We need a control cabinet for medium-voltage switchgear, so that operators can open and close four breakers (two mains, two feeders) from outside the arc-flash zone. It carries control circuits only. It stands indoors, 5 to 40 °C, against a wall at the end of a row of panels 2,413 mm high, and its shell must match that height. Keep it within 1,050 mm wide, 600 mm deep and 250 kg. It's craned in from above and serviced from the front. The door must open at least 90° and take 100 N at its free edge. Some sites grow, so leave room on the front for two more breakers.

Each breaker sends one seven-core cable, 12 mm across, from overhead, with its own 125 V DC supply fused at 15 A. The coils draw 6 A for 60 ms. The four supplies must stay apart. Lamps are the standard 22 mm type, and sites want 5 m of 35 mm rail (EN 60715) for their own relays. Door to station earth must measure 0.1 ohm or less. A control must need no more than 2 N·m, return to neutral when let go without giving the opposite command, and show the last command. It must survive 6 N·m against its end. Anyone working on a breaker must be able to lock its control against closing; if the breaker is closed from elsewhere meanwhile, it must trip.

We'll build about 150 a year. It's a mid-priced product: reliability comes first, but no luxuries. We have a normal panel builder's shop, with the usual outside suppliers for machining, castings, plastics, rubber, presswork, springs, extrusions, finishing and catalogue parts.

# The design

**What the brief turns into**

- Four stations, each with a control, a green lamp and a red lamp, laid out so that the circuit can be read on the door.
- Six working conductors per breaker, so 24 terminals. The wires to the controls must cross a moving hinge.
- A fault on any wire has to blow a 15 A fuse before the wire burns, so all control wire is AWG 14, the lamps' too.
- Lifting: 250 kg on two sling legs is 1,226 N vertically at each eye.
- The control must tell a deliberate command from the swing of its own return spring.

**Where things go**

| Choice | Taken | Alternative, and why it loses |
|---|---|---|
| Stations | Two by two, columns 254 apart, rows at 1,277 and 1,620 | Four in a row break the order of source, main, tie, feeder that reads down the door |
| Terminals | Right wall | On the back, they could be wired only after the 50 kg sheet is on |
| Access | One front door, bolted back | A rear door is useless against a wall |
| Command device | Rotary switch with a pull-to-lock grip | Push-buttons need a memory device for each breaker, and a separate switch to keep its trip contact made while it is locked out |

The shell is 914 wide, 2,413 high and 419 deep. Each side wall carries two columns of rail with a wire lane outside each. A third row at 1,963 is cut and blanked for two more stations.

**A tall shell that hangs and stands**

A bare 3 mm roof won't carry the eyes. An eye 68 mm from the flange, on a 416 mm span, gives 1,226 × 68 × 348 / 416 = 70 N·m. A 200 mm strip of roof has a section modulus of 300 mm³, so it sees 232 MPa, about its yield. Two 56 × 30 × 4 channels under the roof bring this to about 40 MPa. With the sling's slant I estimate 115 MPa, still to be tested.

Door and devices weigh about 60 kg. Open, they pull forward with 60 × 0.43 = 26 kg·m against some 48 kg·m from the shell. A forward pull of about 90 N at the top would use up the rest, so the floor has four 15 mm anchor holes.

The door is a folded 3 mm pan on four hinges. A slotted stay stops it at 105°. Its pivot is 198 mm from the hinge, and at full opening the stay pulls on a 146 mm lever. With 100 N at the door's edge that is 100 × 867 / 146 = 590 N.

**Twenty-four wires across a hinge**

A short loop across the gap would bend sharply at every opening. Instead the sleeved bundle, 21 mm across, runs 475 mm along the hinge between two tied combs. The door mostly twists it: 105° over 475 mm is 0.22° per millimetre. There are no plugs in the trip circuits; every working conductor ends under a screw. With the door open the terminal blocks' screws would be bare at 125 V, so a clear cover snaps over each block, and the wires leave under its edges.

**A control that returns but doesn't bounce**

One torsion spring with crossed legs centres the shaft from either side. It gives 7.9 N·mm per degree with 55° of preload: 0.43 N·m at rest, 0.79 at 45° and 1.14 at the 90° lock.

Let go from lock, it releases (0.43 + 1.14) / 2 × 1.57 = 1.23 J. A friction brake must stay under 0.43 N·m or the grip won't reach centre, so it absorbs at most 0.68 J and the shaft swings past. A viscous film has no such limit. A drum with a 0.4 mm film of 10 Pa·s grease would give about 0.02 N·m·s. I estimate that this holds the overshoot under 1° at room temperature, but lets it reach 5 to 7° near 40 °C, where the grease is some 2.5 times thinner. So the grease is a 30 Pa·s one: 0.056 N·m·s at room temperature and about 0.022 at 40 °C, which keeps the overshoot under 1° there too. At 5 °C I reckon with 0.14: the return from lock then takes about 0.3 s, and a quarter turn in half a second drags 3.14 × 0.14 = 0.44 N·m. The opposite contact makes at 34°.

The close contact makes from 34 to 45°. The trip bridge spans 112° instead of 67°, so its contact stays made from trip to lock, and a breaker closed from elsewhere trips. In lock, the grip pulls out 6 mm and a cross pin enters two notches. A flag and a slip contact have 45° of lost motion, and so stay where the last command left them.

Each contact is a silvered copper bridge pinched on to a silver rivet by an insulating presser, so the contact spring carries no current. An open contact has a 6.4 mm gap.

**Pieces and how 150 a year makes them**

| Family | Material | Process and what it asks |
|---|---|---|
| Shell, door, back, back plate | Mild steel S235, 3 mm | Laser, folded except the flat back, powder; relieved corners, tabs that locate the welds |
| Stay and its brackets, cams | Mild steel; cams S355 | Laser, bent where needed, zinc |
| Decks, rotors, switch housings, grips, escutcheons | Bakelite | Pressed; draft on the deep walls; 3,000 decks a year share one mould |
| Flags; terminal bodies | Acetal; PA6 V0 | Injection moulded |
| Terminal covers | Clear PC V0 | Extruded, cut to 190 mm |
| Shafts, spindles, latch inserts | Free-cutting steel | Turned, then milled |
| Drive hubs | Brass C360 | Turned, milled |
| Fixed contacts | Brass C260 | Stamped, silvered; 6,000 a year |
| Bridges | Copper | Laser, lead-ins ground, silvered |
| Mounting and stop plates | Steel DC01 | Laser blank, pressed form |
| Door handle | Aluminium A356 | Sand cast, machined |

Lamps, rails, glands, saddles, ball plungers, dowels, lugs and fasteners are bought.

**Building it with the back off**

1. Weld and coat the shell; fit saddles, rails, terminals and earth bar.
2. Stack each switch on four tie rods, from mounting plate to stop plate.
3. Fit out and wire the door on the bench, then hang it by four post screws. First bolt the shell to the shop floor by its anchor holes: with the back off, the open door can tip it. The slings go on before those bolts come out again.
4. Land the door's wires through the open back.
5. Hang the back on two studs and bolt it with sixteen screws.
6. On site, anchor the cabinet, pull in the field cables and land them through the door. The anchor bolts go in through the open door, so the slings stay on until they are tight. The terminal covers snap on last.

**Check against the brief**

| Target | Verdict |
|---|---|
| Shell 2,413 high | Met; glands rise to 2,440 |
| 1,050 wide, 600 deep | Met: 921 over rivet heads, 529 with a grip pulled |
| 250 kg | Met: 222 kg |
| Craned from above | To be tested |
| Front service | Met: all screw terminals are reached through the door, the deepest 285 mm behind its opening |
| Outside the arc-flash zone | Not shown: it stands at the end of the row, so the buyer must give us the boundary from the site's arc-flash study |
| 5 to 40 °C | Met for heat: eight 1 W lamps on some 4 m² of front and sides, at 5 W/m²K, add 0.4 K; the controls' tests are listed below |
| Door 90° | Met: 105° |
| 100 N on open door | To be tested |
| Room for two more breakers | Met for space; the spare lamp holes are 22.5 mm, since 30.5 mm ones would need adapters for 22 mm lamps, but the gland plate must be changed for one with six cable holes |
| Four 12 mm cables from above | Met: four M20 glands, a size that commonly grips 7 to 13 mm |
| Supplies apart, 6 A, 15 A fuses | Met electrically: separate circuits, AWG 14 throughout; their 600 V wires share one bundle across the hinge. Not shown: that a control's single 6.4 mm gap breaks a coil's 6 A if the grip is let go early; its DC breaking capacity must be tested |
| 22 mm lamps | Met: 22.5 mm holes, where IEC 60947-5-1 asks for 22.3 to 22.7 |
| 5 m of rail | Met: eight rails of 1,035 mm, less 0.4 m for terminals and the places where wires cross; even without the right wall's two rear rails, 6.2 m is left |
| 0.1 ohm | To be tested; the door has its own 6 mm² bond |
| 2 N·m | To be tested, at 5 °C too: the spring takes 1.14 in lock and the cold grease some 0.44 in a brisk turn, which leaves about 0.4 for friction |
| Return to neutral, no opposite command | To be tested from 5 to 40 °C |
| Last command shown | To be tested warm: the flag has at most about 5° to spare, so overshoot can nudge it. With the 30 Pa·s grease I estimate under 1° near 40 °C; it has to be tried at 5 °C too, where it slows the return |
| 6 N·m | To be tested |
| Lock, and trip if closed elsewhere | Lock missed, trip met: the notches and a tag prevent a mistaken close, but there is no padlock, and pushing the grip in frees it. The long trip bridge keeps the trip contact made. Each control needs a padlock that holds its grip out; how it fits the 6 mm pull has to be worked out, and may change the grip's mould |
| Mid price | Not costed; it must be priced at 150 a year before release |

Trade-offs I accept, all but the first, third and fifth:

- The 6 N·m rests on the lock ring's lugs. The M3 back-up screws at the rear would bend well below it. They must be made larger, unless the lugs are shown to hold it alone.
- There is no stop at trip, only at close and lock.
- The door is the only guard over the switches' 125 V contacts. This one can't stay: they need insulating covers, which take some room from the wiring, and how the wires leave such a cover has to be worked out.
- One 12 mm hole and three 6.2 mm holes in the sides stay open, as do sixteen M3 holes in the door for the spare row's labels, so the cabinet isn't dust-tight.
- Rivet heads stand 3.6 mm proud of each side and need a gap to the next panel, which we have yet to ask the buyer for.
- The third row is a high reach.
- Taking the door off means unlanding its wires.

The padlocks and the covers for the switches' contacts aren't in the model that follows yet. Both must be in before we release it for building.

design.py (build123d, millimetres) builds the pieces and their assembly, and ends with product, the parts list, where each made piece names the folder of its shop programs. Part 1 of 5:

FILE: design.py
"""Remote control cabinet for four breakers of a metal-clad switchgear.

The door's face is the plane x = 0 and looks toward +x; its hinges are at -y.
"""
from math import acos, atan2, ceil, cos, degrees, hypot, isclose, radians, sin, sqrt, tan

from build123d import *


# ---- Draft, fits and edges
DRAFT, SLIP_FIT, PRESS_FIT, LEAD_IN, EDGE_BREAK, ROOT_RADIUS = 0.6, 0.05, 0.02, 0.5, 0.3, 0.6
SLOPE = tan(radians(DRAFT))

# ---- Shell
WIDTH, HEIGHT, DEPTH = 914, 2413, 419
SHEET, BEND = 3, 3
FRONT = -30  # face of the posts
BACK, MID = FRONT - DEPTH, FRONT - DEPTH / 2
WALL = WIDTH / 2 - SHEET  # inner face of a side
FLANGE, REAR_FLANGE, SEAM = 45, 35, 0.5  # the back plate passes 12 clear of each rear flange
BACK_MARGIN, BACK_SCREW_LINE, BACK_SCREW_PITCH = 10, 22, 370
BACK_SCREWS = ([(hand * (WIDTH / 2 - BACK_SCREW_LINE), HEIGHT / 2 + k * BACK_SCREW_PITCH) for hand in (-1, 1) for k in range(-3, 4)]
               + [(hand * BACK_SCREW_PITCH / 2, BACK_SCREW_LINE) for hand in (-1, 1)])
BACK_HOLE = 8  # for M6, with room for the welded shell's scatter
BACK_STUD, BACK_STUDS = (6, 16), [(hand * BACK_SCREW_PITCH / 2, HEIGHT - BACK_SCREW_LINE) for hand in (-1, 1)]  # the back hangs on these while its screws are started
BACK_LIFTING = [(y, HEIGHT - 2 * FLANGE) for y, _ in BACK_STUDS]  # nuts for eye bolts, clear below the roof's flange
TAB, TAB_PLAY, ROOF_TABS, FLOOR_TABS = 16, 0.4, 238, 304  # locating tabs: width, play and spacings
JOINING_HOLE = 12
JOINING_HOLES = [(189, z) for z in (115, 790, 1620, 2197)] + [(-190, z) for z in (126, 885, 1533, 2363)]
OPEN_JOINING_HOLE = JOINING_HOLES[4]  # without a plug on the left side
WINDOW, WINDOW_AT, WINDOW_SCREWS = (128, 63), (-15, 2369), 156
COVER_EDGE, COVER_LAP = 12, 6  # a cover's margin beyond its screws and beyond the window
TIE_BRIDGE_TAB, TIE_BRIDGE_TABS, TIE_BRIDGE_BAR = 13, 51, 4  # a tie bridge's two tabs show in slots on the side's middle line
TIE_BRIDGE_ROWS = (716, 1303, 1462, 1896)
RISER_ROWS = (1380, 1540, 2120)  # the right side's tie bridges hold the field cables
SADDLE_COLUMN, SADDLE_HOLE, SADDLE_HEIGHT = 133, 6.2, 9
SADDLE_ROWS = (75, 365, 748, 1127, 1251, 1630, 2013, 2293)
OPEN_SADDLE_ROWS = (SADDLE_ROWS[2:4], SADDLE_ROWS[5:6])  # unused holes of the rear column, left and right
TRUNK_Z, EARTH_RUN_Z, CROSSING_PITCH = SADDLE_ROWS[-2], SADDLE_ROWS[0], 220  # the harness and the station earth cross the back on saddles
CROSSING_SADDLES = [k * CROSSING_PITCH for k in (-1.5, -0.5, 0.5, 1.5)]
DROP_SADDLE = (-SADDLE_COLUMN, 1935)  # on the right side, under the harness where it comes down to the terminals
BACK_PLATE, BACK_PLATE_EDGE, BACK_PLATE_GAP = (820, 1270), 30, 12  # its foot
PLATE_STUD, PLATE_STUD_GRID = (8, 25, 20), (650, 575)  # thread, length, flange; their spacings
PLATE_LIFTING, PLATE_LIFTING_HOLE = 200, 20  # two holes for hooks under its top edge
PLATE_STUDS = [(hand * PLATE_STUD_GRID[0] / 2, HEIGHT / 2 + k * PLATE_STUD_GRID[1]) for hand in (-1, 1) for k in (-1, 0, 1)]
FIELD_Y, FIELD_SADDLES = 381, (1828, 1500, 1355)
ANCHORS, ANCHOR_HOLE = (280, 760), 15  # also the pattern of the lifting nuts
LIFTING_CHANNEL = (56, 30, 4)  # width, depth, sheet; about 115 MPa with the cabinet on two legs of a 60 degree sling
EDGE_GUARD, EDGE_GUARD_FEET = (6, 1, 500), (330, 1325)  # leg, wall, length; on the hinge post where the cables pass it
ENTRY, ENTRY_AT, ENTRY_SCREWS = (220, 70), (0, 270), (250, 100)  # cable entry in the roof
GLAND_PITCH, GLAND_GRIP = 42, 7  # a gland grips its cable so far above the plate
EARTH_BAR, EARTH_Z, EARTH_STUDS = (300, 25, 6), 160, 170
EARTH_WAYS, EARTH_PITCH, BAR_END_HOLE, BAR_END = 5, 30, 11, (12.5, 42.5)
EARTH_SPACER = (9, 18, 30)  # bore, outside, length; leaves room for an M10 nut behind the bar
BAR_STUD, DOOR_STUD, STUD_FLANGE = (8, 50, 20), (6, 16, 14), 2  # thread, length, flange; the flanges' thickness
EARTH_LUG_SHEET, EARTH_LUG_BARREL, EARTH_LUG_REACH = 1.5, 6.5, (11, 22)

# ---- Rails (EN 60715, 35 x 7.5) and terminals
RAIL_COLUMN = 63.5
RAIL_WIDTH, RAIL_TROUGH, RAIL_HEIGHT, RAIL_SHEET, RAIL_LENGTH = 35, 27, 7.5, 1, 1035
RAIL_SLOT, RAIL_PITCH, RAIL_SLOTS = (18, 6.3), 25, 41
RAIL_MIDDLES = (748, 1793)
RAIL_SCREW_ROWS = (248, 548, 898, 1246, 1293, 1593, 1943, 2299)
POLES, POLE_PITCH, BARRIER, END_PLATE = 12, 15.7, 2.5, 2
BLOCK_LENGTH = POLES * POLE_PITCH + END_PLATE
BLOCK_FEET = [1494 + k * BLOCK_LENGTH for k in range(2)]
POLE_MIDDLE = (POLE_PITCH + BARRIER + ROOT_RADIUS) / 2
TERMINAL_WIDTH, TERMINAL_HEIGHT, TERMINAL_BASE, LINK_SEAT = 49, 38.5, 42, 24
TERMINAL_WALL, CATCH, CATCH_ROOT, TOE = 2.2, 1.6, 15, 4.2
PEG, PEGS = (2, 1.2), [(u, CATCH_ROOT + TERMINAL_WALL / 2) for u in (-19.5, 0)]  # locate the next pole
FOOT_RECESS, FOOT_SLOT = RAIL_WIDTH + 0.2, RAIL_SHEET + 0.2
HOOK, BARB, BARB_LAND, CATCH_ROOM = 1.9, 1.3, 0.5, 2
LINK, LINK_SCREWS, TEST_SOCKET, TEST_SOCKET_AT = (38, 10.5, 4), 24.5, 2.2, 6
SCREW_CUP = (8.2, 10.5, 1.8, 0.6)  # the captive washer of a terminal screw: bore, outside, height, floor
LINK_PLAY, MOULDED_PLAY, MARKER_LIPS = 0.5, 0.3, 0.9
LINK_LUGS = (7, POLE_PITCH - BARRIER - ROOT_RADIUS - LINK_PLAY)  # locate the link between the barriers
BARRIER_NOTCH, BARRIER_EAR = (1.5, 2), 2  # a notch for a cover under each top corner
TERMINAL_COVER = (1, 1)  # its sheet, and how far its hooks reach into the notches
LINK_PILLAR, LINK_LEDGE, LINK_KERB, LINK_BRIDGE = 10, 1, 2.8, (6, 3)  # what the link lies on, between and under
MARKER, MARKER_SEAT, MARKER_LENGTH = (8.7, 1), TERMINAL_HEIGHT - 1.8, POLES * POLE_PITCH - 1
END_CLAMP, CLAMP_FOOT, CLAMP_HEAD, CLAMP_SOCKETS = 10, (46, 17), (39, 24), 29  # its thickness; width and height of its two steps
CLAMP_SCREW, CLAMP_THREAD, CLAMP_CATCH_ROOM = (3, 20), 18, 0.6  # its screws bear on the rail's lips before their heads seat
LUG_SHEET, LUG_AXIS, LUG_MOUTH, LUG_BARREL, LUG_LENGTH = 0.8, 2, 2.6, 12, 20
FEED_LUG = (2.7, 3.6)  # axis and mouth of the larger lug that takes two wires
CRIMP = [(7, 2.7), (15, 2.7), (13, 4.3), (8.5, 4.3)]  # along and across the lug

# ---- Door
DOOR_WIDTH, DOOR_HEIGHT, DOOR_DEPTH, DOOR_FOOT = 858, 2400, 27, 10
HINGE_REACH = 9  # from the pin to the face that a knuckle is screwed to
HINGE_X, HINGE_Y = FRONT + HINGE_REACH, -DOOR_WIDTH / 2 - HINGE_REACH
HINGE_ROWS = (190, 1047, 1399, 2261)
KNUCKLE, KNUCKLE_HEIGHT, HINGE_WASHER, HINGE_PIN, PIN_HEAD = 15, 15.5, 1.6, (6, 48), (13, 1.5)
KNUCKLE_STEPS = (-KNUCKLE_HEIGHT - HINGE_WASHER - 0.5, KNUCKLE_HEIGHT + HINGE_WASHER)
PIN_SHANK, PIN_SEAT = HINGE_PIN[0] - 0.1, (HINGE_PIN[0] + PRESS_FIT, 13)  # the seat is knurled (drawn plain) and pressed into the top knuckle
POST_HOLE = 6.6  # for M5: each hinge finds its own place on the post
SPARE_POST_ROWS = (1060, 1414)  # holes on the latch post's hinge line, closed by screws
DOOR_SWING, BUFFER = 105, (10, 4.5)  # the shut door squeezes the foam by a third, with about 30 N a strip
LATCH_Y, LATCH_ROWS = 387, (1357, 2275, 166)  # handle, upper and lower quarter-turn
LATCH_RIM, LATCH_FLANGE, LATCH_BEVEL, LATCH_TURN = 29, 4, 1.5, 90
LATCH_THREAD, LATCH_PITCH, LATCH_FLATS, LATCH_RUN_OUT = 22, 1.5, 20, 2.3  # for the standard quarter-turn cut-out
LATCH_BORE, LATCH_JOURNAL, LATCH_SQUARE, LATCH_CORNERS, LATCH_TAP = 15, 14.9, 8, 9.8, 12
LATCH_COLLAR, COLLAR_ROOM, COLLAR_SEAT, COLLAR_TOP, LATCH_SLOT = 18, 18.4, 1, LATCH_FLANGE + 0.3, (2, 2.3)
LATCH_SEAL, SEAL_GROOVE, SEAL_LEAD = -6, (12, 2.8), (0.5, 1.4)  # O-ring 12 x 2
LUG_RING, LUG_ANGLES = 19.8, (135, 225)  # the housing's stop for the cam
HANDLE_STUB, HANDLE_PIN, HANDLE_PIN_AT = (12, 16), (4, 26), COLLAR_TOP + 8
HANDLE_HUB, HANDLE_NECK, HANDLE_BORE_DEPTH = (28, 24), 28, HANDLE_STUB[1] + 2  # the hub's diameters at its foot and inside the lever's head
LEVER_HEAD, LEVER_TIP, LEVER_SLOPE, LEVER_EDGE = 26.5, 15.5, 8, 1.5
# The lever's ridges, seen from the side: height above the spindle, distance from the door
LEVER_FRONT = [(15, 36), (0, 38.5), (-35, 41.5), (-70, 42.5), (-90, 41), (-103, 34)]
LEVER_BACK = [(15, 17), (0, 17), (-13, 19), (-25, 24), (-40, 28), (-70, 31), (-90, 30.5), (-101, 26)]
CAM_SEAT, CAM_SHEET, CAM_REACH, CAM_WIDTH, CAM_HUB, CAM_CORNER = FRONT - SHEET, 4, 45, 18, 26, 6
CAM_RAMP, CAM_RAMP_ANGLE, CAM_RAMP_DEPTH = [(CAM_REACH + 8, 2), (CAM_REACH - 42, 32)], 7, 2.3  # lead-in across the tongue, greased
HOUSING_END, SQUARE_END = CAM_SEAT + 0.2, CAM_SEAT - CAM_SHEET + 0.4
HASP_BOLT = (395, 1437)
STAY_Y, STAY_Z, STAY_SCREWS = -352, 2392, 38
STAY_DROP, STAY_REACH, STAY_DOOR_Y, STAY_ROOF_Y, STAY_STUD_DROP = 40, 16, -240, -60, 22
STAY_WIDTH, STAY_SHEET, STAY_PLAY, STAY_OVERRUN, STAY_SHOULDER, STAY_THREAD = 22, 4, 0.3, 12, (8, 8), 11
STAY_STUD = (6, 12, 7.5, 0.8)  # thread, length, flange and its thickness
BRACKET_EDGE = 10  # from a bracket's hole to its edge
DOOR_LIFTING, DOOR_LIFTING_DEPTH = 600, 18  # two holes for M8 eye bolts in the top edge
BRACKET_Y, BRACKET_ROWS, BRACKET_SCREWS = -399, (1424, 982), 26  # the lower pair of screws is spare
SLEEVE_Y, SLEEVE_CUFF, BRACKET_RISE = -360, 40, 10  # the sleeve ends so far beyond the middle of each comb
COMB, COMB_KNEE, COMB_TIES, COMB_GAP, COMB_SLOT, COMB_SLOT_AT = (43, 50), 20, 18, (16, 12), (6, 12), 11
POST_COMB, POST_COMB_LEAN, POST_COMB_LAP, POST_COMB_NOSE = (-350, 1860), 15, 30, 26  # the sleeve's other end leans, so that the loop bows away from the hinge
HINGE_LOOP = (475, (-90, -285, 1650))  # the sleeve's free length, and its bow with the door shut
BOND_STUD, BOND_CLIP_Z, BOND_COMB_Z = (SLEEVE_Y, 640), 575, 280
BOND_LOOP = (350, (-70, -295, 420))  # the bond's free length, and its bow with the door shut
POCKET, POCKET_TOP = (300, 230, 20), 1005

# ---- Stations: a switch with two lamps and three legends; places are from the switch's axis
COLUMN, FIRST_ROW, ROW_PITCH = 127, 1277, 343
STATIONS = [(y, FIRST_ROW + row * ROW_PITCH) for row in (1, 0) for y in (-COLUMN, COLUMN)]
STATION_NAMES = ("main 1", "main 2", "feeder 1", "feeder 2")
LAST_CLOSED = (False, False, False, True)
SPARE_STATIONS = [(y, FIRST_ROW + 2 * ROW_PITCH) for y in (-COLUMN, COLUMN)]
LAMP_SIDE, LAMP_RISE, LAMP_HOLE = 38, 101, 22.5  # IEC 60947-5-1, 22 mm
LAMP_ELEMENT, LAMP_ENTRY = (10, 37, 43), 35.5  # LED element: width, height, depth of its back; depth of its wire entries
LAMP_ADAPTER, LAMP_ADAPTER_AT, LAMP_FLOOR, LAMP_BARREL = (30, 39, 13), 12, 18, 16.5  # three bays; depths of their floor and of the lens barrel's end
LAMP_BOW = (15, 4.5, 2.5)  # frees the adapter from the barrel
LAMP_LED, LAMP_BORE = [(3.5, 8), (4.5, 25), (7.5, 28), (7.5, 32)], 17  # half height, depth; the bore through which it shines on the lens
LAMP_SCREWS, LAMP_SCREW_SEAT, FERRULE = (12, -12), 38, 2.5
LAMP_SCREW_LENGTH = LAMP_SCREW_SEAT - LAMP_ENTRY - FERRULE / 2 + 0.3
BLANK_HOLE = LAMP_HOLE  # the spare row takes the same lamps
LEGEND, LEGEND_SCREWS, LEGEND_SHEET = (63.5, 18), 55.4, 1.5
LEGEND_PLACES = [(-LAMP_SIDE, 133), (LAMP_SIDE, 133), (0, 56)]
SOURCE_LEGEND_Z, SPARE_LEGEND_Z = 1848, 2197
TITLE, TITLE_SCREWS, TITLE_Z, SPARE_TITLE_Z = (107, 24), 99, 1196.5, 1538
NAME_PLATE, NAME_PLATE_AT, LABEL_SHEET = (342, 70), (-213, 2340), 0.8
RATING_PLATE, RATING_PLATE_AT = (102, 102), (-336, 1110)
MIMIC, MIMIC_SHEET, MIMIC_TOP, MIMIC_TIE_Z, MIMIC_NODE, MIMIC_STUB = 9.5, 1, 1780, 1516, 21, 22
WINDING_Z, WINDING_STEP, WINDING_DROP, SECONDARY_Z = 1216, 18, 21, 1159
TAG, TAG_CORNER, TAG_TOP, TAG_EYE, TAG_HOLE, TAG_X = (85, 130), 6, 1252, 11, 9.5, 22
LEGENDS = [(y + u, z + v) for y, z in STATIONS for u, v in LEGEND_PLACES] + [(y, SOURCE_LEGEND_Z) for y in (-COLUMN, COLUMN)]
SPARE_LEGENDS = [(y + u, z + v) for y, z in SPARE_STATIONS for u, v in LEGEND_PLACES] + [(y, SPARE_LEGEND_Z) for y in (-COLUMN, COLUMN)]

# ---- Control switch: depths behind the door's face; angles as seen from behind, 90 is up
SWITCH_SCREWS, SHAFT_HOLE = [(-25.2, 29.5), (25.2, 29.5), (0, -26)], 12
THROW, LOCK_THROW, PULL = 45, 90, 6
CORE, CHAMBER, DISC, DISC_SHEET = 57, 37, 82, 2.5
WEB = (4, 6.5)  # faces of the web that bears a rotor
TIE_RADIUS, TIE_HOLE, TIE_ROD, TIE_ROD_END = 23, 5.2, 180, 186
ROD_SLEEVE, SLEEVED_HOLE = (5.1, 5.6), 5.8  # one insulating tube on each tie rod runs past all joints of the stack
LOCK_WASHER, THIN_NUT, ROD_CAP = (5.1, 9.2, 1.2), (8, 2.5), (8, 7.5, 4.6)  # DIN 127; ISO 4035; the cap's diameter, length and depth
PLATE, MOUNT_RISE, KNEE = 2, 8, 1.25  # knee: from the start of a joggle's bend to its corner
MOUNT_OUTLINE, MOUNT_CORNERS = [(15, -33.5), (34, 13), (34, 38.5)], (7, 6, 9)  # one half, from its foot up; the corners' radii
MOUNT_SLOPE, MOUNT_CREST = 55, 28.5  # the steps down to the upper feet, along the diagonals
LOW_CREST, LOW_CENTRE = 16.5, 40  # the lower step is an arc between the tie rods
LOCK_RING, SPRING_HOUSING, DECK, END_BARRIER, SLIP_HOUSING = 20, 29, 15, 7, 21
LOCK_RING_AT = SHEET + MOUNT_RISE + PLATE
SPRING_HOUSING_AT = LOCK_RING_AT + LOCK_RING + PLATE
FIRST_DECK_AT = SPRING_HOUSING_AT + SPRING_HOUSING
SLIP_HOUSING_AT = FIRST_DECK_AT + 4 * DECK + END_BARRIER + PLATE
DECKS_AT = [FIRST_DECK_AT + k * DECK for k in range(4)] + [SLIP_HOUSING_AT + SLIP_HOUSING]
STOP_PLATE_AT = DECKS_AT[4] + DECK + END_BARRIER
STOP_SHEET, STOP_BOSS, STOP_RADIUS, STOP_SCREW, STOP_BORE = 1.5, 4, 12.7, 3, 11.6
BOSS_WALL, INDEX_MARK = (15.6, 17), (5, 3, 0.3)
WAY = {n: 22.5 + 45 * n for n in range(1, 9)}  # the eight terminal ways of a deck
STOP_WAYS = (3, 8)
STOP_ARM_HUB, STOP_ARM_REACH, STOP_ARM_SPARE = 19, 14, 0.8
# Each deck's two ways, and the turns from and to which its wiper bridges them: close, locked, trip (held on into lock), close, after close
DECK_CONTACTS = [((2, 3), (THROW, THROW)), ((1, 2), (-LOCK_THROW, -LOCK_THROW)), ((7, 8), (-THROW, -LOCK_THROW)), ((7, 8), (THROW, THROW)), ((2, 3), (THROW, THROW))]
PLAIN_DECKS, TRIP_DECK, SLIP_DECK = (0, 1, 3), 2, 4
# Wired terminals: deck, way, and the sense in which the lug points round the deck
SWITCH_LUGS = {"feed": (0, 2, -1), "close": (0, 3, -1), "jumper": (2, 7, 1), "trip": (2, 8, 1)}
SQUARE, SQUARE_TURN, SQUARE_PLAY, SHAFT_END = 8, 45, 0.2, 185
ROTOR, ROTOR_KEY, ROTOR_PLAY, END_FLOAT = 20, 16.4, 0.3, 0.5
ROTOR_SPIGOT = (15, 4)
BLADE, BLADE_WIDTH, BLADE_NOSE, BLADE_EARS = 2, 5, 2, (1.5, 7)  # the ears bear inside the deck's wall
TIP_AT, TIP_SHANK, TIP_HEAD, TIP_TAIL = 16.5, 1.6, (3.5, 0.8), (2.6, 0.5)  # a silver rivet, domed in front of the blade and staked behind it
CONTACT_SCREW_AT, CONTACT_PAD, CONTACT_HOLE = 7.2, (8.4, 9), 4.3
CONTACT_SEAT, NUT_POCKET = (BLADE_WIDTH + MOULDED_PLAY, BLADE + 0.1), (7.5, 4.7)  # width and depth of each
CONTACT_FACE = CORE / 2 + 0.1 + BLADE
BLADE_AT, TIP_CREST = DECK - BLADE / 2, DECK - BLADE - TIP_HEAD[1]
BRIDGE_SHEET, BRIDGE_BEVEL, BRIDGE_FLOAT = 1.5, (0.5, 20), 0.5  # depth and angle of the lead-in on each face of both ends; its float each way
WIPER_DISC, WIPER_REACH, WIPER_ARC, WIPER_NOTCH = 23, 18, 67, 75  # the ring is cut away ahead of the sector, so that an open contact has a gap of 6.4
TRIP_WIPER_ARC, TRIP_KEY_TURN = WIPER_ARC + LOCK_THROW - THROW, (LOCK_THROW - THROW) / 2
BRIDGE_FACE, BRIDGE_AT = TIP_CREST - BRIDGE_SHEET, TIP_CREST - BRIDGE_SHEET / 2
GUIDE_ENDS, GUIDE_WALL, GUIDE_DRAFT = (1.2, BRIDGE_FACE - BRIDGE_FLOAT), 2, 1  # bridge and spacer float on their key, between the collars of two decks
WIPER_SPACER = (18.5, WIPER_DISC, DECK + GUIDE_ENDS[0] - TIP_CREST - BRIDGE_FLOAT)  # bore, outside, length
KEY_LENGTH, KEY_AT = 6.5, GUIDE_ENDS[1] - ROTOR_PLAY
# Opposite each rivet an insulating presser on a coil spring pinches the bridge. Off the bridge it follows by its overtravel, until its lug stands on the blade
PRESSER, PRESSER_NOSE, PRESSER_LUG, OVERTRAVEL = (5.8, 7.2), (1.4, 1), (2.1, 3.7, 3), 0.6  # diameter, length; flat, height; the lug's inner and outer face, width
PRESSER_PLAY, PRESSER_FLOOR, PRESSER_MOUTH = 0.25, 2.5, 9.4  # its pocket in the deck
CONTACT_WIRE, CONTACT_COIL, CONTACT_COILS = 0.4, 3.2, 9  # wire, outside, active coils: 1.3 N/mm
CONTACT_FREE, CONTACT_FITTED = 9.3, 6.2  # 4 N at 550 MPa; 3.2 to 4.9 N with all sizes at their limits, and 0.13 N less for each 0.1 of wear
FIRST_ROTOR_AT = FIRST_DECK_AT + KEY_AT + KEY_LENGTH - DECK
HUB_COLLAR, ARBOR, ARBOR_FLATS = (23, LOCK_RING - ROTOR_PLAY), 13.5, 11.5  # the collar locates the shaft between two plates
HUB_AT, HUB_SHOULDER = LOCK_RING_AT + ROTOR_PLAY / 2, SPRING_HOUSING_AT + END_FLOAT
SLIP_ROTOR_AT, STOP_ARM_AT = DECKS_AT[SLIP_DECK] + ROTOR_PLAY, STOP_PLATE_AT + 0.4
SLIP_JOURNAL = KEY_AT - ROTOR_PLAY
# A drum shears a film of silicone-free PAO grease (30 Pa s at room temperature) in the slip housing, 0.056 N m s. A grip that is let go at close is back in about 75 ms, and overshoots by under a degree, near 40 degrees C too
DRUM_FILM, DRUM_WALL, DRUM_HUB, SLIP_WAIST = 0.4, 2.5, 16, END_FLOAT
DRUM_AT, DRUM_LENGTH = SLIP_HOUSING_AT + END_FLOAT, SLIP_HOUSING - 2 * END_FLOAT
DRUM_WEB = FIRST_ROTOR_AT + 5 * DECK + ROTOR_SPIGOT[1] + ROTOR_PLAY - DRUM_AT
TAIL_SQUARE, TAIL_CORNERS = 6.35, 8.5
REAR_BUSH, BUSH_FLANGE = (STOP_BORE - ROTOR_PLAY, 3.4), (14, 0.8)  # diameter, length; the flange lies behind the stop plate
SPINDLE, SPINDLE_BEARING, SPINDLE_FLATS, SPINDLE_NOSE, SPINDLE_TAIL, SPINDLE_TAP = 8, 8.2, 6.3, 40, 38, 10
LOCK_PIN, LOCK_PIN_AT, LOCK_SLOT = (4, 32), LOCK_RING_AT + PULL + 2, 4.1
LOCK_BORE, LOCK_LUG, NOTCH_SPARE = HUB_COLLAR[0] + 0.5, 5.5, 3  # the stop lugs' height; degrees short of them at which the pin still enters its notch
DETENT_AT, DETENT_GROOVE = 27.5, (4, 0.5)  # two round grooves in the spindle hold the grip in or out with about 13 N; their diameter and depth
PLUNGER, PLUNGER_BALL, PLUNGER_AT = (5, 12), 3, SPINDLE / 2 + 0.2
BALL_AT = (SPINDLE - SLIP_FIT + PLUNGER_BALL) / 2 - DETENT_GROOVE[1]
SHAFT_AT, SHAFT_PIN, SHAFT_PIN_AT = SPINDLE_TAIL + 2, (3, 12), 50
SPRING_WIRE, SPRING_COIL, SPRING_PITCH, SPRING_COILS, SPRING_LEG = 2.2, 17, 2.3, 10, 16.5  # wire EN 10270-1 SH, 1940 MPa; 1100 MPa in lock
SPRING_SPLAY, SPRING_PRELOAD = 30, 55  # degrees; 0.43 N m at rest, 0.79 at trip and close, 1.14 in lock
SPRING_WRAP, SPRING_OUTSIDE = 360 * SPRING_COILS - 2 * SPRING_SPLAY, (SPRING_COIL + SPRING_WIRE) / 2
SPRING_RISE = SPRING_PITCH * SPRING_WRAP / 360
DRIVER_HUB, DRIVER_WEB, DRIVER_LENGTH = 19, 6, FIRST_ROTOR_AT - END_FLOAT - HUB_SHOULDER
DRIVER_REACH = SPRING_OUTSIDE / cos(radians(SPRING_SPLAY)) + DRIVER_WEB / 2 * tan(radians(SPRING_SPLAY))
SPRING_AT = HUB_SHOULDER + (DRIVER_LENGTH - SPRING_RISE) / 2
SPRING_CHAMBER, SPRING_RIB, SPRING_RIB_ARC = 44, (6.5, 24), 68  # the rib's ends lie between the spring's legs
SPRING_POST, POST_ALONG, POST_THROAT = (4, 28), SPRING_LEG - 3, 2.5  # a hardened post for each leg, so far along it
POST_RADIUS = hypot(POST_ALONG, SPRING_OUTSIDE + SPRING_POST[0] / 2)
POST_ANGLES = [90 + hand * (degrees(atan2(POST_ALONG, SPRING_OUTSIDE + SPRING_POST[0] / 2)) - SPRING_SPLAY) for hand in (-1, 1)]
ESCUTCHEON, ESCUTCHEON_WALL, ESCUTCHEON_RISE, DIAL = (71.5, 74.5, 7.5), 2.5, 1, 29
ESCUTCHEON_CORNER, ESCUTCHEON_EDGE, DIAL_ARC, DIAL_RIM, SCREW_ROOM = 10, 1.5, 220, (1.5, 0.5), 8.6
DIAL_FOOT = (52, 20.5)  # the straight rib under the dial: its length and its drop
SCREW_BOSS = (17, 16)
FLAG_WINDOW = [(-4.2, 17), (4.2, 17), (5.8, 24), (-5.8, 24)]
FLAG_FACE, FLAG_JOURNAL, FLAG_NOSE, FLAG_CORE = ESCUTCHEON[2] - ESCUTCHEON_WALL, 12, 2, (6, 8.3)
VANE, VANE_SHEET, VANE_AT, VANE_ARC = 26, 1.5, FLAG_FACE - 1.7, 130
FLAG_WASHER, FLAG_PRELOAD = (8.4, 19, 0.2), 0.4  # bore, outside, sheet; pressed down by this, it bears with 4 N
GRIP_FOOT, GRIP_FRONT, GRIP_LENGTH, GRIP_NECK, GRIP_HEAD, GRIP_TIP = 9, 61, 58.5, (14.6, 15.6), 19.5, 12.5
GRIP_NEAR, GRIP_PARTING = (39, 47), 56  # the lever's back, at the axis and at the tip; its widest line
GRIP_CORNER, GRIP_EDGE, GRIP_BACK_EDGE, POINTER_ANGLE = 2.5, 2, 1, 95
GRIP_SEAT, GRIP_PLAY, GRIP_SCREW_AT, GRIP_SCREW_ROOM, GRIP_WASHER = SPINDLE_NOSE - GRIP_FOOT, 0.15, SPINDLE_NOSE + 8, 7.4, (4.1, 7, 1.2)
NOSE_FLATS = SPINDLE_FLATS - 2 * GRIP_SEAT * SLOPE  # the spindle's flats taper with the draft of the grip's seat and bear all along it
NOSE_LEAD = 3  # the spindle's coned end keeps the load off the corners of the seat's floor
GRIP_CORE, GRIP_CORE_AT = (40, 5.5, 15), 31  # the lever is cored from behind

# ---- Wiring
PANEL_WIRE, EARTH_LEAD = "AWG14 flex 600 V grey", "6 mm2 flex 600 V green-yellow"  # the panel wire is SIS of 41 strands, fit for a hinge
TRAY_CABLE, FIELD_CORE = "7x14AWG 600 V tray cable", "AWG14 600 V"
WIRE, FIELD_CABLE, EARTH_WIRE, PACKING, SLEEVE_WALL = 3.5, 12, 4.8, 1.2, 0.3
COIL_AMPS, LAMP_AMPS = 6, 0.008
# A breaker's six terminals from the top down: net, colour of the field core, amps, and where the grey wire ends on the door
CIRCUITS = [("minus", "black", 2 * LAMP_AMPS, "R{}-X2"), ("plus", "red", COIL_AMPS, "S{}-12"), ("close", "blue", COIL_AMPS, "S{}-13"),
            ("green lamp", "brown", LAMP_AMPS, "G{}-X1"), ("red lamp", "yellow", LAMP_AMPS, "R{}-X1"), ("trip", "orange", COIL_AMPS, "S{}-38")]
BRANCH, TRUNK = [PACKING * WIRE * sqrt(wires) for wires in (len(CIRCUITS), 2 * POLES)]  # across a station's wires, and across all
SLEEVE = TRUNK + 2 * SLEEVE_WALL
STRAP, STRAP_WIDTH, TIE_WIDTH = 1.2, 4.8, 2.5
SADDLE_WEB, SADDLE_RECESS = (16, 2), 12  # what a tie goes round; the well for the rivet
CLIP_WIDTH, CLIP_WALL, CLIP_TAB, CLIP_REACH = 12, 2, 1.6, 8  # a cushioned P-clip; the reach is from its loop to its stud
BRANCH_CLIPS = [(-210, 1602, 0), (71, 1602, 0), (-205, 1207, -90)]  # y, z and turn, on the branches to main 1, main 2 and feeder 2
WIRE_MARKER = 18  # its length behind the lug
FERRULE_REACH, FERRULE_FLOOR = 10, 2  # from the terminal screw to the ferrule's collar, and on to the wire's insulation
KNEES, KNEE_EXTRA = {"close": -45, "trip": 80}, 9  # two wires of a switch turn outward by this angle behind their lugs, in a longer marker
WIRE_BEND, BUNDLE_BEND, CABLE_BEND, HELD_STRAIGHT = 50, 200, 150, 3  # the widest bends that are dressed; a wire leaves a tie straight
# On the door: x, y, z and the heading toward the devices. A station's six wires gather, and the branches join one by one into the trunk
GATHERS = [((-11, -210, 1628), (0, 0, 1)), ((-11, 71, 1628), (0, 0, 1)), ((-38, -208, 1291), (-1, 3, 3)), ((-35, 34, 1291), (-1, 3, 4))]
JUNCTIONS = {"mains": ((-22, -213, 1512), (0, 0, 1)), "feeder 1 tee": ((-22, -257, 1265), (0, 3, 2)), "feeder 2 tee": ((-22, -303, 1239), (0, 1, 0))}
MAIN_2_WAY = [(-11, 71, 1580), (-16, 68, 1538), (-20, -42, 1520), (-22, -150, 1548), (-22, -213, 1552)]
MAINS_WAY = [(-22, -213, 1480), (-22, -193, 1400), (-22, -206, 1299)]
FEEDER_2_WAY = [(-18, -14, 1226), (-11, -140, 1207)]
# In a station: depth behind the door's face, and place from the switch's axis
ARCH, PAIR, LAMP_PASS, COMMON_WAY = (33, -6, 183), (71, -46, 50), (22, -38, 40), [(26, -63, 90), (31, -63, 183)]
# Beside the terminals: the ties at which the grey wires leave the trunk, each wire at the last tie that is far enough above its terminal
LACING = [(-377, 431, 1902), (-375, 425, 1870), (-375, 422, 1810), (-374, 421, 1761), (-371, 420, 1698), (-369, 419, 1665), (-370, 418, 1627), (-375, 417, 1589), (-386, 417, 1542)]
LACING_RISE = 20
# The field cables hang two by two; the three longer ones are tied once more beside the terminals. Their middles, beside and above a tie's seat
CABLE_PITCH, RISER_TIE_Z = FIELD_CABLE + STRAP, 1528
FOUR_CABLES = [(side * CABLE_PITCH / 2, FIELD_CABLE / 2 + layer * CABLE_PITCH) for side, layer in ((1, 0), (-1, 0), (-1, 1), (1, 1))]
THREE_CABLES = [(11 + side * CABLE_PITCH / 2, FIELD_CABLE / 2 + layer * CABLE_PITCH) for side, layer in ((1, 0), (-1, 0), (0, sqrt(3) / 2))]
FIELD_GLANDS, FIELD_LANES = (1, 2, 3, 0), [(-1, 1), (1, 1), (1, -1), (-1, -1)]  # each cable's gland, and its corner of the falling bundle, so that none cross
FIELD_OUTSIDE, FIELD_ARCH, FIELD_LOOP_Z = 120, (2000, 1915), 1240  # above the roof the cables go on in the site's tray; heights of their corners inside
RISERS = [((-226, 428), (-1, -2, 10)), ((-233, 427), (0, -1, 5)), ((-228.5, 427.5), (0, 0, 1)), ((-226, 412), (0, -1, 12))]  # x, y and heading where their sheaths end
SHEATH_END, CABLE_TAPE, CABLE_MARKER = 17, 14, 25  # a sheath ends so far under its lowest terminal, in a wrap of tape above its marker
CORE_LANE, CORE_STAGGER, CORE_RISE = -231, 2.5, 30  # x of a cable's lowest core; from this rise on the higher ones lie beside it in two layers
SPARE_WAY = [(0, 13), (-20, 13), (-20, -5), (-9, -45)]  # the seventh core, beside and above the sheath's end

# ---- Standard parts: head or outside size, and height
PAN = {3: (5.6, 2.4), 6: (12, 4.6)}
SLOTTED = {3: (5.6, 1.8), 4: (8, 2.4)}
BUTTON = {4: (7.6, 2.2), 5: (9.5, 2.75), 6: (10.5, 3.3)}
HEX_HEAD = {5: (8, 3.5), 6: (10, 4), 10: (16, 6.4), 12: (18, 7.5)}
NUT = {4: (7, 3.2), 5: (8, 4.7), 6: (10, 5.2), 8: (13, 6.8), 10: (16, 8.4)}
CLINCH_NUT, CLINCH_SHANK, WELD_NUT, WELD_NUT_PILOT = (11, 4), (8.7, 0.9), (19, 10), (14.8, 1.2)  # M6; M12
FLANGE_HEAD = {5: (11.8, 5.4), 6: (14.2, 6.6)}
FLANGE_NUT = {4: (7, 4.6, 10), 5: (8, 5, 11.8), 6: (10, 6, 14.2), 8: (13, 8, 17.9)}  # DIN 6923, with the flange's diameter
WASHER = {6: (6.4, 12, 1.6), 8: (8.4, 16, 1.6), 10: (10.5, 20, 2)}
CONICAL = {6: (6.4, 14, 1.5), 8: (8.4, 18, 2)}  # DIN 6796, pressed flat
WAVE_SHEET, WAVE_GAP = 0.5, 0.8  # DIN 137, drawn flat; the gap that it is squeezed into
CLEAR = {3: 3.4, 4: 4.5, 5: 5.5, 6: 6.6, 8: 9, 12: 13.5}
PITCH = {3: 0.5, 4: 0.7, 5: 0.8, 6: 1, 8: 1.25}
POINT = 0.3  # length of a drill's point, in diameters

ON = (Align.CENTER, Align.CENTER, Align.MIN)
UNDER = (Align.CENTER, Align.CENTER, Align.MAX)


def polar(radius, angle):
    return radius * cos(radians(angle)), radius * sin(radians(angle))


def pair(centres, spacing):
    """Two places side by side about each centre."""
    return [(u + side * spacing / 2, v) for u, v in centres for side in (-1, 1)]


def corners(size, centre=(0, 0)):
    return [(centre[0] + i * size[0] / 2, centre[1] + j * size[1] / 2) for i in (-1, 1) for j in (-1, 1)]


def swung(x, y, angle):
    """Where a point of the door lies when the door is open by angle."""
    arm = Vector(x - HINGE_X, y - HINGE_Y).rotate(Axis.Z, -angle)
    return Vector(HINGE_X, HINGE_Y) + arm


STAY_PIVOT = Vector(-SHEET - STAY_REACH, STAY_DOOR_Y)
STAY_PIN = Vector(FRONT - SHEET - STAY_REACH, STAY_ROOF_Y)
STAY_SHUT = (STAY_PIN - STAY_PIVOT).length
STAY_OPEN = (STAY_PIN - swung(STAY_PIVOT.X, STAY_PIVOT.Y, DOOR_SWING)).length
STAY_STUDS = pair([(STAY_DOOR_Y, STAY_Z - STAY_STUD_DROP)], STAY_SCREWS)
LEGEND_HOLES = pair(LEGENDS, LEGEND_SCREWS) + pair([(0, TITLE_Z)], TITLE_SCREWS)
SPARE_TITLE_HOLES = pair([(0, SPARE_TITLE_Z)], TITLE_SCREWS)
SPARE_SWITCH_HOLES = [(y + u, z + v) for y, z in SPARE_STATIONS for u, v in SWITCH_SCREWS]
DOOR_BRACKET_HOLES = pair([(STAY_Y, STAY_Z)], STAY_SCREWS) + [(BRACKET_Y, z + side * BRACKET_SCREWS / 2) for z in BRACKET_ROWS for side in (-1, 1)]
GLANDS = [(k * GLAND_PITCH, 0) for k in (-2, -1, 0, 1)]
EARTH_GLAND = (2 * GLAND_PITCH, 0)


# ======================================================================== Shapes used more than once
def bent(points, thickness, radius):
    """Section of a bent strip: its middle line runs through points, radius is the inner one."""
    with BuildSketch() as section:
        with BuildLine():
            FilletPolyline(*points, radius=radius + thickness / 2)
        trace(line_width=thickness)
    return section.sketch


def sector(radius, start, end):
    with BuildSketch() as fan:
        with BuildLine():
            Polyline(polar(radius, end), (0, 0), polar(radius, start))
            CenterArc((0, 0), radius, start, end - start)
        make_face()
    return fan.sketch


def flatted(diameter, flats):
    """A circle with two flats, above and below."""
    with BuildSketch() as shape:
        Circle(diameter / 2)
        Rectangle(2 * diameter, flats, mode=Mode.INTERSECT)
    return shape.sketch


def teardrop(head, tip, length):
    """A lever seen from the front: a round head about the origin, and flanks that run down from it to the tip."""
    u, v = polar(head / 2, degrees(acos(head / 2 / hypot(tip / 2, length)) - atan2(length, tip / 2)))
    with BuildSketch() as shape:
        with BuildLine():
            ThreePointArc((u, v), (0, head / 2), (-u, v))
            Polyline((-u, v), (-tip / 2, -length), (tip / 2, -length), (u, v))
        make_face()
    return shape.sketch


def outline(*points, plane=Plane.XY):
    with BuildSketch(plane) as shape:
        with BuildLine():
            Polyline(*points, close=True)
        make_face()
    return shape.sketch


def half_section(*points):
    """Points (radius, z) of a piece that is round about z."""
    return outline(*points, plane=Plane.XZ)


def flared(d, length):
    """The room of a core pin along +z, which widens from d."""
    with BuildPart() as room:
        Cone(d / 2, d / 2 + length * SLOPE, length, align=ON)
    return room.part


def drilled_hole(d, depth):
    """The room of a blind hole along +z, with the drill's point."""
    with BuildPart() as room:
        revolve(half_section((0, 0), (d / 2, 0), (d / 2, depth), (0, depth + POINT * d)), Axis.Z)
    return room.part


def tapped_hole(d, depth):
    with BuildPart() as room:
        add(drilled_hole(d - PITCH[d], depth + 3 * PITCH[d]))
        Cylinder(d / 2, depth, align=ON)
    return room.part

# ======================================================================== Shell
def side(hinged):
    """A side with its post and rear flange; outer face y = 0, inside toward +y."""
    edge = DEPTH / 2 - SHEET / 2
    with BuildPart() as sheet:
        extrude(bent([(edge, FLANGE), (edge, SHEET / 2), (-edge, SHEET / 2), (-edge, REAR_FLANGE)], SHEET, BEND), HEIGHT, dir=(0, 0, 1))
        with BuildSketch(Plane.XZ):
            with Locations(*JOINING_HOLES):
                Circle(JOINING_HOLE / 2)
            with Locations(*pair([(0, z) for z in SADDLE_ROWS], 2 * SADDLE_COLUMN), *([] if hinged else [DROP_SADDLE])):
                Circle(SADDLE_HOLE / 2)
            with Locations(*pair([(0, z) for z in RAIL_SCREW_ROWS], 2 * RAIL_COLUMN), *pair([WINDOW_AT], WINDOW_SCREWS)):
                Circle(CLEAR[5] / 2)
            with Locations(WINDOW_AT):
                RectangleRounded(*WINDOW, 1.5)
            with Locations(*pair([(0, HEIGHT)], ROOF_TABS), *pair([(0, 0)], FLOOR_TABS)):
                Rectangle(TAB + TAB_PLAY, 2 * SHEET)
            with Locations(*[(0, z) for z in (TIE_BRIDGE_ROWS if hinged else RISER_ROWS)]):
                with GridLocations(0, TIE_BRIDGE_TABS, 1, 2):
                    Rectangle(SHEET + TAB_PLAY, TIE_BRIDGE_TAB + TAB_PLAY)
        extrude(amount=-SHEET, mode=Mode.SUBTRACT)
        with BuildSketch(Plane.YZ.offset(-DEPTH / 2)):
            with Locations(*[(y + WIDTH / 2, z) for y, z in BACK_SCREWS if y < FLANGE - WIDTH / 2]):
                Circle(CLINCH_SHANK[0] / 2)
        extrude(amount=SHEET, mode=Mode.SUBTRACT)
        with BuildSketch(Plane.YZ.offset(DEPTH / 2)):
            with Locations(*[(HINGE_Y + WIDTH / 2, z) for z in (HINGE_ROWS if hinged else SPARE_POST_ROWS)]):
                Circle(POST_HOLE / 2)
        extrude(amount=-SHEET, mode=Mode.SUBTRACT)
    return sheet.part


def make_left_side():
    return side(hinged=True)


def make_right_side():
    with BuildPart() as sheet:
        add(side(hinged=False))
        mirror(about=Plane.XZ, mode=Mode.REPLACE)
    return sheet.part


def tray(tabs, way, back_hole):
    """Floor (way 1) or roof (way -1): outer face z = 0, a flange between the posts at front and rear."""
    edge, relief = DEPTH / 2 - SHEET / 2, SHEET + BEND + 2
    spans = {1: WIDTH / 2 - FLANGE - SEAM, -1: WIDTH / 2 - REAR_FLANGE - SEAM}
    with BuildPart() as sheet:
        with BuildSketch():
            RectangleRounded(DEPTH - 2 * SHEET - SEAM, 2 * WALL, BEND + 1)
            for end, span in spans.items():
                with Locations((end * DEPTH / 2, 0)):
                    Rectangle(2 * relief, 2 * (span + SHEET), mode=Mode.SUBTRACT)
            with GridLocations(tabs, 2 * WALL, 2, 2):
                Rectangle(TAB, 2 * SHEET)
        extrude(amount=way * SHEET)
        for end, span in spans.items():
            section = bent([(end * edge, way * FLANGE), (end * edge, way * SHEET / 2), (0, way * SHEET / 2)], SHEET, BEND)
            extrude(Plane.XZ * section, span, both=True)
        with BuildSketch(Plane.YZ.offset(-DEPTH / 2)):
            with Locations(*pair([(0, way * BACK_SCREW_LINE)], BACK_SCREW_PITCH)):
                Circle(back_hole / 2)
        extrude(amount=SHEET, mode=Mode.SUBTRACT)
    return sheet.part


def make_floor():
    with BuildPart() as floor:
        add(tray(FLOOR_TABS, 1, CLINCH_SHANK[0]))
        with Locations(*corners(ANCHORS)):
            Cylinder(ANCHOR_HOLE / 2, SHEET, align=ON, mode=Mode.SUBTRACT)
    return floor.part


def make_roof():
    with BuildPart() as roof:
        add(tray(ROOF_TABS, -1, BACK_STUD[0]))
        with BuildSketch():
            with Locations(*corners(ANCHORS)):
                Circle(CLEAR[12] / 2)
            with Locations(ENTRY_AT):
                RectangleRounded(*ENTRY, 6)
            with Locations(*corners(ENTRY_SCREWS, ENTRY_AT)):
                Circle(CLEAR[5] / 2)
        extrude(amount=-SHEET, mode=Mode.SUBTRACT)
        with BuildSketch(Plane.YZ.offset(DEPTH / 2)):
            with Locations(*pair([(STAY_ROOF_Y, STAY_Z - HEIGHT)], STAY_SCREWS)):
                Circle(CLEAR[6] / 2)
        extrude(amount=-SHEET, mode=Mode.SUBTRACT)
    return roof.part


def make_lifting_channel():
    """Lies under the roof along x, and leads the pull of two lifting nuts into the roof's flanges."""
    width, depth, sheet = LIFTING_CHANNEL
    leg, zone = (width - sheet) / 2, 2 * sheet
    with BuildPart() as channel:
        section = bent([(-leg, -depth), (-leg, -sheet / 2), (leg, -sheet / 2), (leg, -depth)], sheet, sheet)
        extrude(Plane.YZ * section, DEPTH / 2 - SHEET - BEND - SEAM, both=True)
        with Locations((0, -leg, -zone), (0, leg, -zone)):  # the legs reach on under the roof's bends
            Box(DEPTH - 2 * SHEET - SEAM, sheet, depth - zone, align=UNDER)
        with Locations(*pair([(0, 0)], ANCHORS[0])):
            Hole(WELD_NUT_PILOT[0] / 2)
    return channel.part


def make_tie_bridge():
    """Stands on a side's inner face, y = 0, with its tabs a little short of the outer face; a cable tie passes under its bar."""
    with BuildPart() as bridge:
        with BuildSketch() as blank:
            Rectangle(TIE_BRIDGE_TABS + TIE_BRIDGE_TAB + 2 * SHEET, SADDLE_HEIGHT, align=(Align.CENTER, Align.MIN))
            fillet(blank.vertices().group_by(Axis.Y)[-1], SHEET)
            RectangleRounded(TIE_BRIDGE_TABS - TIE_BRIDGE_TAB - 2 * SHEET, 2 * (SADDLE_HEIGHT - TIE_BRIDGE_BAR), SHEET / 2, mode=Mode.SUBTRACT)
            with Locations(*pair([(0, 0)], TIE_BRIDGE_TABS)):
                Rectangle(TIE_BRIDGE_TAB, SHEET - SEAM, align=(Align.CENTER, Align.MAX))
        extrude(amount=SHEET)
    return bridge.part


def make_back():
    """A fixed wall that carries wiring on its saddles; all service is through the door. It is hoisted by two eye bolts on its outer face."""
    with BuildPart() as back:
        with BuildSketch():
            with Locations((0, HEIGHT / 2)):
                RectangleRounded(WIDTH - 2 * BACK_MARGIN, HEIGHT - 2 * BACK_MARGIN, 3)
            with Locations(*[(y, z) for y in CROSSING_SADDLES for z in (TRUNK_Z, EARTH_RUN_Z)]):
                Circle(SADDLE_HOLE / 2, mode=Mode.SUBTRACT)
            with Locations(*BACK_SCREWS, *BACK_STUDS):
                Circle(BACK_HOLE / 2, mode=Mode.SUBTRACT)
            with Locations(*BACK_LIFTING):
                Circle(WELD_NUT_PILOT[0] / 2, mode=Mode.SUBTRACT)
        extrude(amount=SHEET)
    return back.part


def make_back_plate():
    """Stands off the back on studs and carries the field cables; its edges fold forward. y is the height above the floor."""
    edge = (BACK_PLATE[0] - SHEET) / 2
    with BuildPart() as pan:
        section = bent([(-edge, BACK_PLATE_EDGE), (-edge, SHEET / 2), (edge, SHEET / 2), (edge, BACK_PLATE_EDGE)], SHEET, BEND)
        extrude(Plane.XZ.offset(-HEIGHT / 2) * section, BACK_PLATE[1] / 2, both=True)
        with Locations(*PLATE_STUDS):
            Hole(CLEAR[8] / 2)
        with Locations(*[(FIELD_Y, z) for z in FIELD_SADDLES]):
            Hole(SADDLE_HOLE / 2)
        with Locations(*pair([(0, (HEIGHT + BACK_PLATE[1]) / 2 - 1.5 * PLATE_LIFTING_HOLE)], PLATE_LIFTING)):
            Hole(PLATE_LIFTING_HOLE / 2)
    return pan.part


def plate(size, thickness, corner, holes=(), hole=0):
    with BuildPart() as flat:
        with BuildSketch():
            RectangleRounded(*size, corner)
            if holes:
                with Locations(*holes):
                    Circle(hole / 2, mode=Mode.SUBTRACT)
        extrude(amount=thickness)
    return flat.part


def make_wireway_cover():
    return plate((WINDOW_SCREWS + 2 * COVER_EDGE, WINDOW[1] + 2 * COVER_LAP), SHEET, 3, pair([(0, 0)], WINDOW_SCREWS), CLEAR[5])


def make_gland_plate():
    with BuildPart() as cover:
        add(plate([span + 2 * COVER_EDGE for span in ENTRY_SCREWS], SHEET, 5, corners(ENTRY_SCREWS), CLEAR[5]))
        with Locations(*GLANDS):
            Hole(20.3 / 2)  # gland hole M20
        with Locations(EARTH_GLAND):
            Hole(12.3 / 2)  # gland hole M12
    return cover.part


EARTH_HOLES = [((k - (EARTH_WAYS - 1) / 2) * EARTH_PITCH, 0) for k in range(EARTH_WAYS)]


def make_earth_bar():
    with BuildPart() as bar:
        Box(*EARTH_BAR, align=ON)
        with Locations(*pair([(0, 0)], EARTH_STUDS)):
            Hole(CLEAR[8] / 2)
        with Locations(*EARTH_HOLES):
            Hole(6 / 2)  # M6
        with Locations(*[(EARTH_BAR[0] / 2 - inset, 0) for inset in BAR_END]):
            Hole(BAR_END_HOLE / 2)  # bar end 25, DIN 43673
    return bar.part


def make_earth_spacer():
    with BuildPart() as spacer:
        add(tube(*EARTH_SPACER))
        chamfer(spacer.edges().filter_by(GeomType.CIRCLE).group_by(SortBy.RADIUS)[-1], LEAD_IN)
    return spacer.part


# ======================================================================== Rails and terminals
def rail_section():
    lip, web, low, high = RAIL_WIDTH / 2, (RAIL_TROUGH - RAIL_SHEET) / 2, RAIL_SHEET / 2, RAIL_HEIGHT - RAIL_SHEET / 2
    return Plane.XZ * bent([(-lip, high), (-web, high), (-web, low), (web, low), (web, high), (lip, high)], RAIL_SHEET, 0.8)


def make_rail():
    """Top-hat rail EN 60715, 35 x 7.5, along y. The side is left bare round its screws, which earths it."""
    with BuildPart() as rail:
        extrude(rail_section(), RAIL_LENGTH / 2, both=True)
        with BuildSketch():
            with GridLocations(0, RAIL_PITCH, 1, RAIL_SLOTS):
                SlotOverall(*RAIL_SLOT, rotation=90)
        extrude(amount=RAIL_SHEET, mode=Mode.SUBTRACT)
    return rail.part


def rail_foot(width, height, slot=FOOT_SLOT, room=CATCH_ROOM):
    """Outline with a foot for the 35 mm rail (EN 60715): a fixed hook at -x, a sprung catch at +x; the lips' face is at 0."""
    lip = FOOT_RECESS / 2
    with BuildSketch() as shape:
        with Locations((0, -TOE)):
            Rectangle(width, height + TOE, align=(Align.CENTER, Align.MIN))
        add(outline((-lip, 0), (-lip, -slot), (HOOK - lip, -slot), (HOOK - lip, -TOE), (lip + EDGE_BREAK, -TOE), (lip - BARB, -slot - BARB_LAND),
                    (lip - BARB, -slot), (lip, -slot), (lip, CATCH_ROOT), (lip - room, CATCH_ROOT), (lip - room, 0)), mode=Mode.SUBTRACT)
        with Locations((lip + CATCH, -TOE)):
            Rectangle(CATCH_ROOM, TOE + CATCH_ROOT, align=(Align.MIN, Align.MIN), mode=Mode.SUBTRACT)
        fillet(shape.vertices().filter_by(lambda corner: isclose(corner.Y, CATCH_ROOT) and corner.X < width / 2 - ROOT_RADIUS), min(ROOT_RADIUS, room / 3))
    return shape.sketch


def terminal_wall():
    with BuildSketch(Plane.XZ) as wall:
        add(rail_foot(TERMINAL_WIDTH, TERMINAL_HEIGHT))
        fillet(wall.vertices().group_by(Axis.Y)[-1], 1)
        with Locations(*pair([(0, TERMINAL_HEIGHT - BARRIER_EAR - BARRIER_NOTCH[1] / 2)], TERMINAL_WIDTH)):
            RectangleRounded(2 * BARRIER_NOTCH[0], BARRIER_NOTCH[1], ROOT_RADIUS, mode=Mode.SUBTRACT)
    return wall.sketch


def peg_holes():
    with BuildSketch(Plane.XZ) as holes:
        with Locations(*PEGS):
            Circle(PEG[0] / 2)
    return holes.sketch


def make_terminal_body():
    """One pole, stacked along +y: a barrier, and a ribbed base that the link slides into."""
    inner_face, wall, deck, pillar = Plane.XZ.offset(-BARRIER), TERMINAL_WALL, CATCH_ROOT + TERMINAL_WALL, LINK_PILLAR / 2
    ledge, link_top = LINK[0] / 2 - LINK_LEDGE, LINK_SEAT + LINK[2]
    cores = [(wall - TERMINAL_BASE / 2, -wall / 2, wall, CATCH_ROOT), (wall / 2, FOOT_RECESS / 2 - CATCH_ROOM - wall, wall, CATCH_ROOT), (-pillar, pillar, deck, LINK_SEAT - wall),
             (-ledge, -pillar - wall, deck, link_top), (pillar + wall, ledge, deck, link_top)]  # left, right, low, high
    with BuildPart() as body:
        extrude(terminal_wall(), BARRIER, dir=(0, 1, 0))
        with BuildSketch(Plane.XZ):
            with Locations((0, MARKER_SEAT)):  # the marker strip slides in endwise under two lips
                Rectangle(MARKER[0] + MOULDED_PLAY, MARKER[1] + MOULDED_PLAY / 2, align=(Align.CENTER, Align.MIN))
                Rectangle(MARKER[0] - MARKER_LIPS, 3, align=(Align.CENTER, Align.MIN))
        extrude(amount=-BARRIER, mode=Mode.SUBTRACT)
        with BuildSketch(inner_face):
            add(rail_foot(TERMINAL_BASE, LINK_SEAT + LINK_KERB))
            with Locations((0, LINK_SEAT)):
                Rectangle(LINK[0] + LINK_PLAY, LINK[2], align=(Align.CENTER, Align.MIN), mode=Mode.SUBTRACT)
            for left, right, low, high in cores:
                with Locations(((left + right) / 2, (low + high) / 2)):
                    RectangleRounded(right - left, high - low, 1, mode=Mode.SUBTRACT)
            with Locations((0, link_top + MOULDED_PLAY)):
                RectangleRounded(*LINK_BRIDGE, 0.5, align=(Align.CENTER, Align.MIN))
        extrude(amount=BARRIER - POLE_PITCH, taper=DRAFT)
        *floors, barrier = body.faces().filter_by(Plane.XZ).group_by(Axis.Y)[1].sort_by(SortBy.AREA)
        roots = barrier.edges().filter_by_position(Axis.Z, deck - 1, MARKER_SEAT - 1).filter_by_position(Axis.X, -ledge - 0.1, ledge + 0.1)
        flanks = barrier.edges().filter_by(lambda edge: isclose(abs(edge.center().X), TERMINAL_BASE / 2))
        fillet([edge for floor in floors for edge in floor.edges()] + roots + flanks, ROOT_RADIUS)
        with BuildSketch(Plane.XZ.offset(-POLE_PITCH)):
            with Locations(*PEGS):
                Circle((PEG[0] - MOULDED_PLAY) / 2)
        extrude(amount=-PEG[1])
        extrude(peg_holes(), PEG[1] + 0.3, dir=(0, 1, 0), mode=Mode.SUBTRACT)
    return body.part


def make_terminal_end_plate():
    """Closes a block at its foot; the marker strip stands on it."""
    with BuildPart() as end:
        extrude(terminal_wall(), END_PLATE, dir=(0, 1, 0))
        extrude(peg_holes(), END_PLATE, dir=(0, 1, 0), mode=Mode.SUBTRACT)
    return end.part
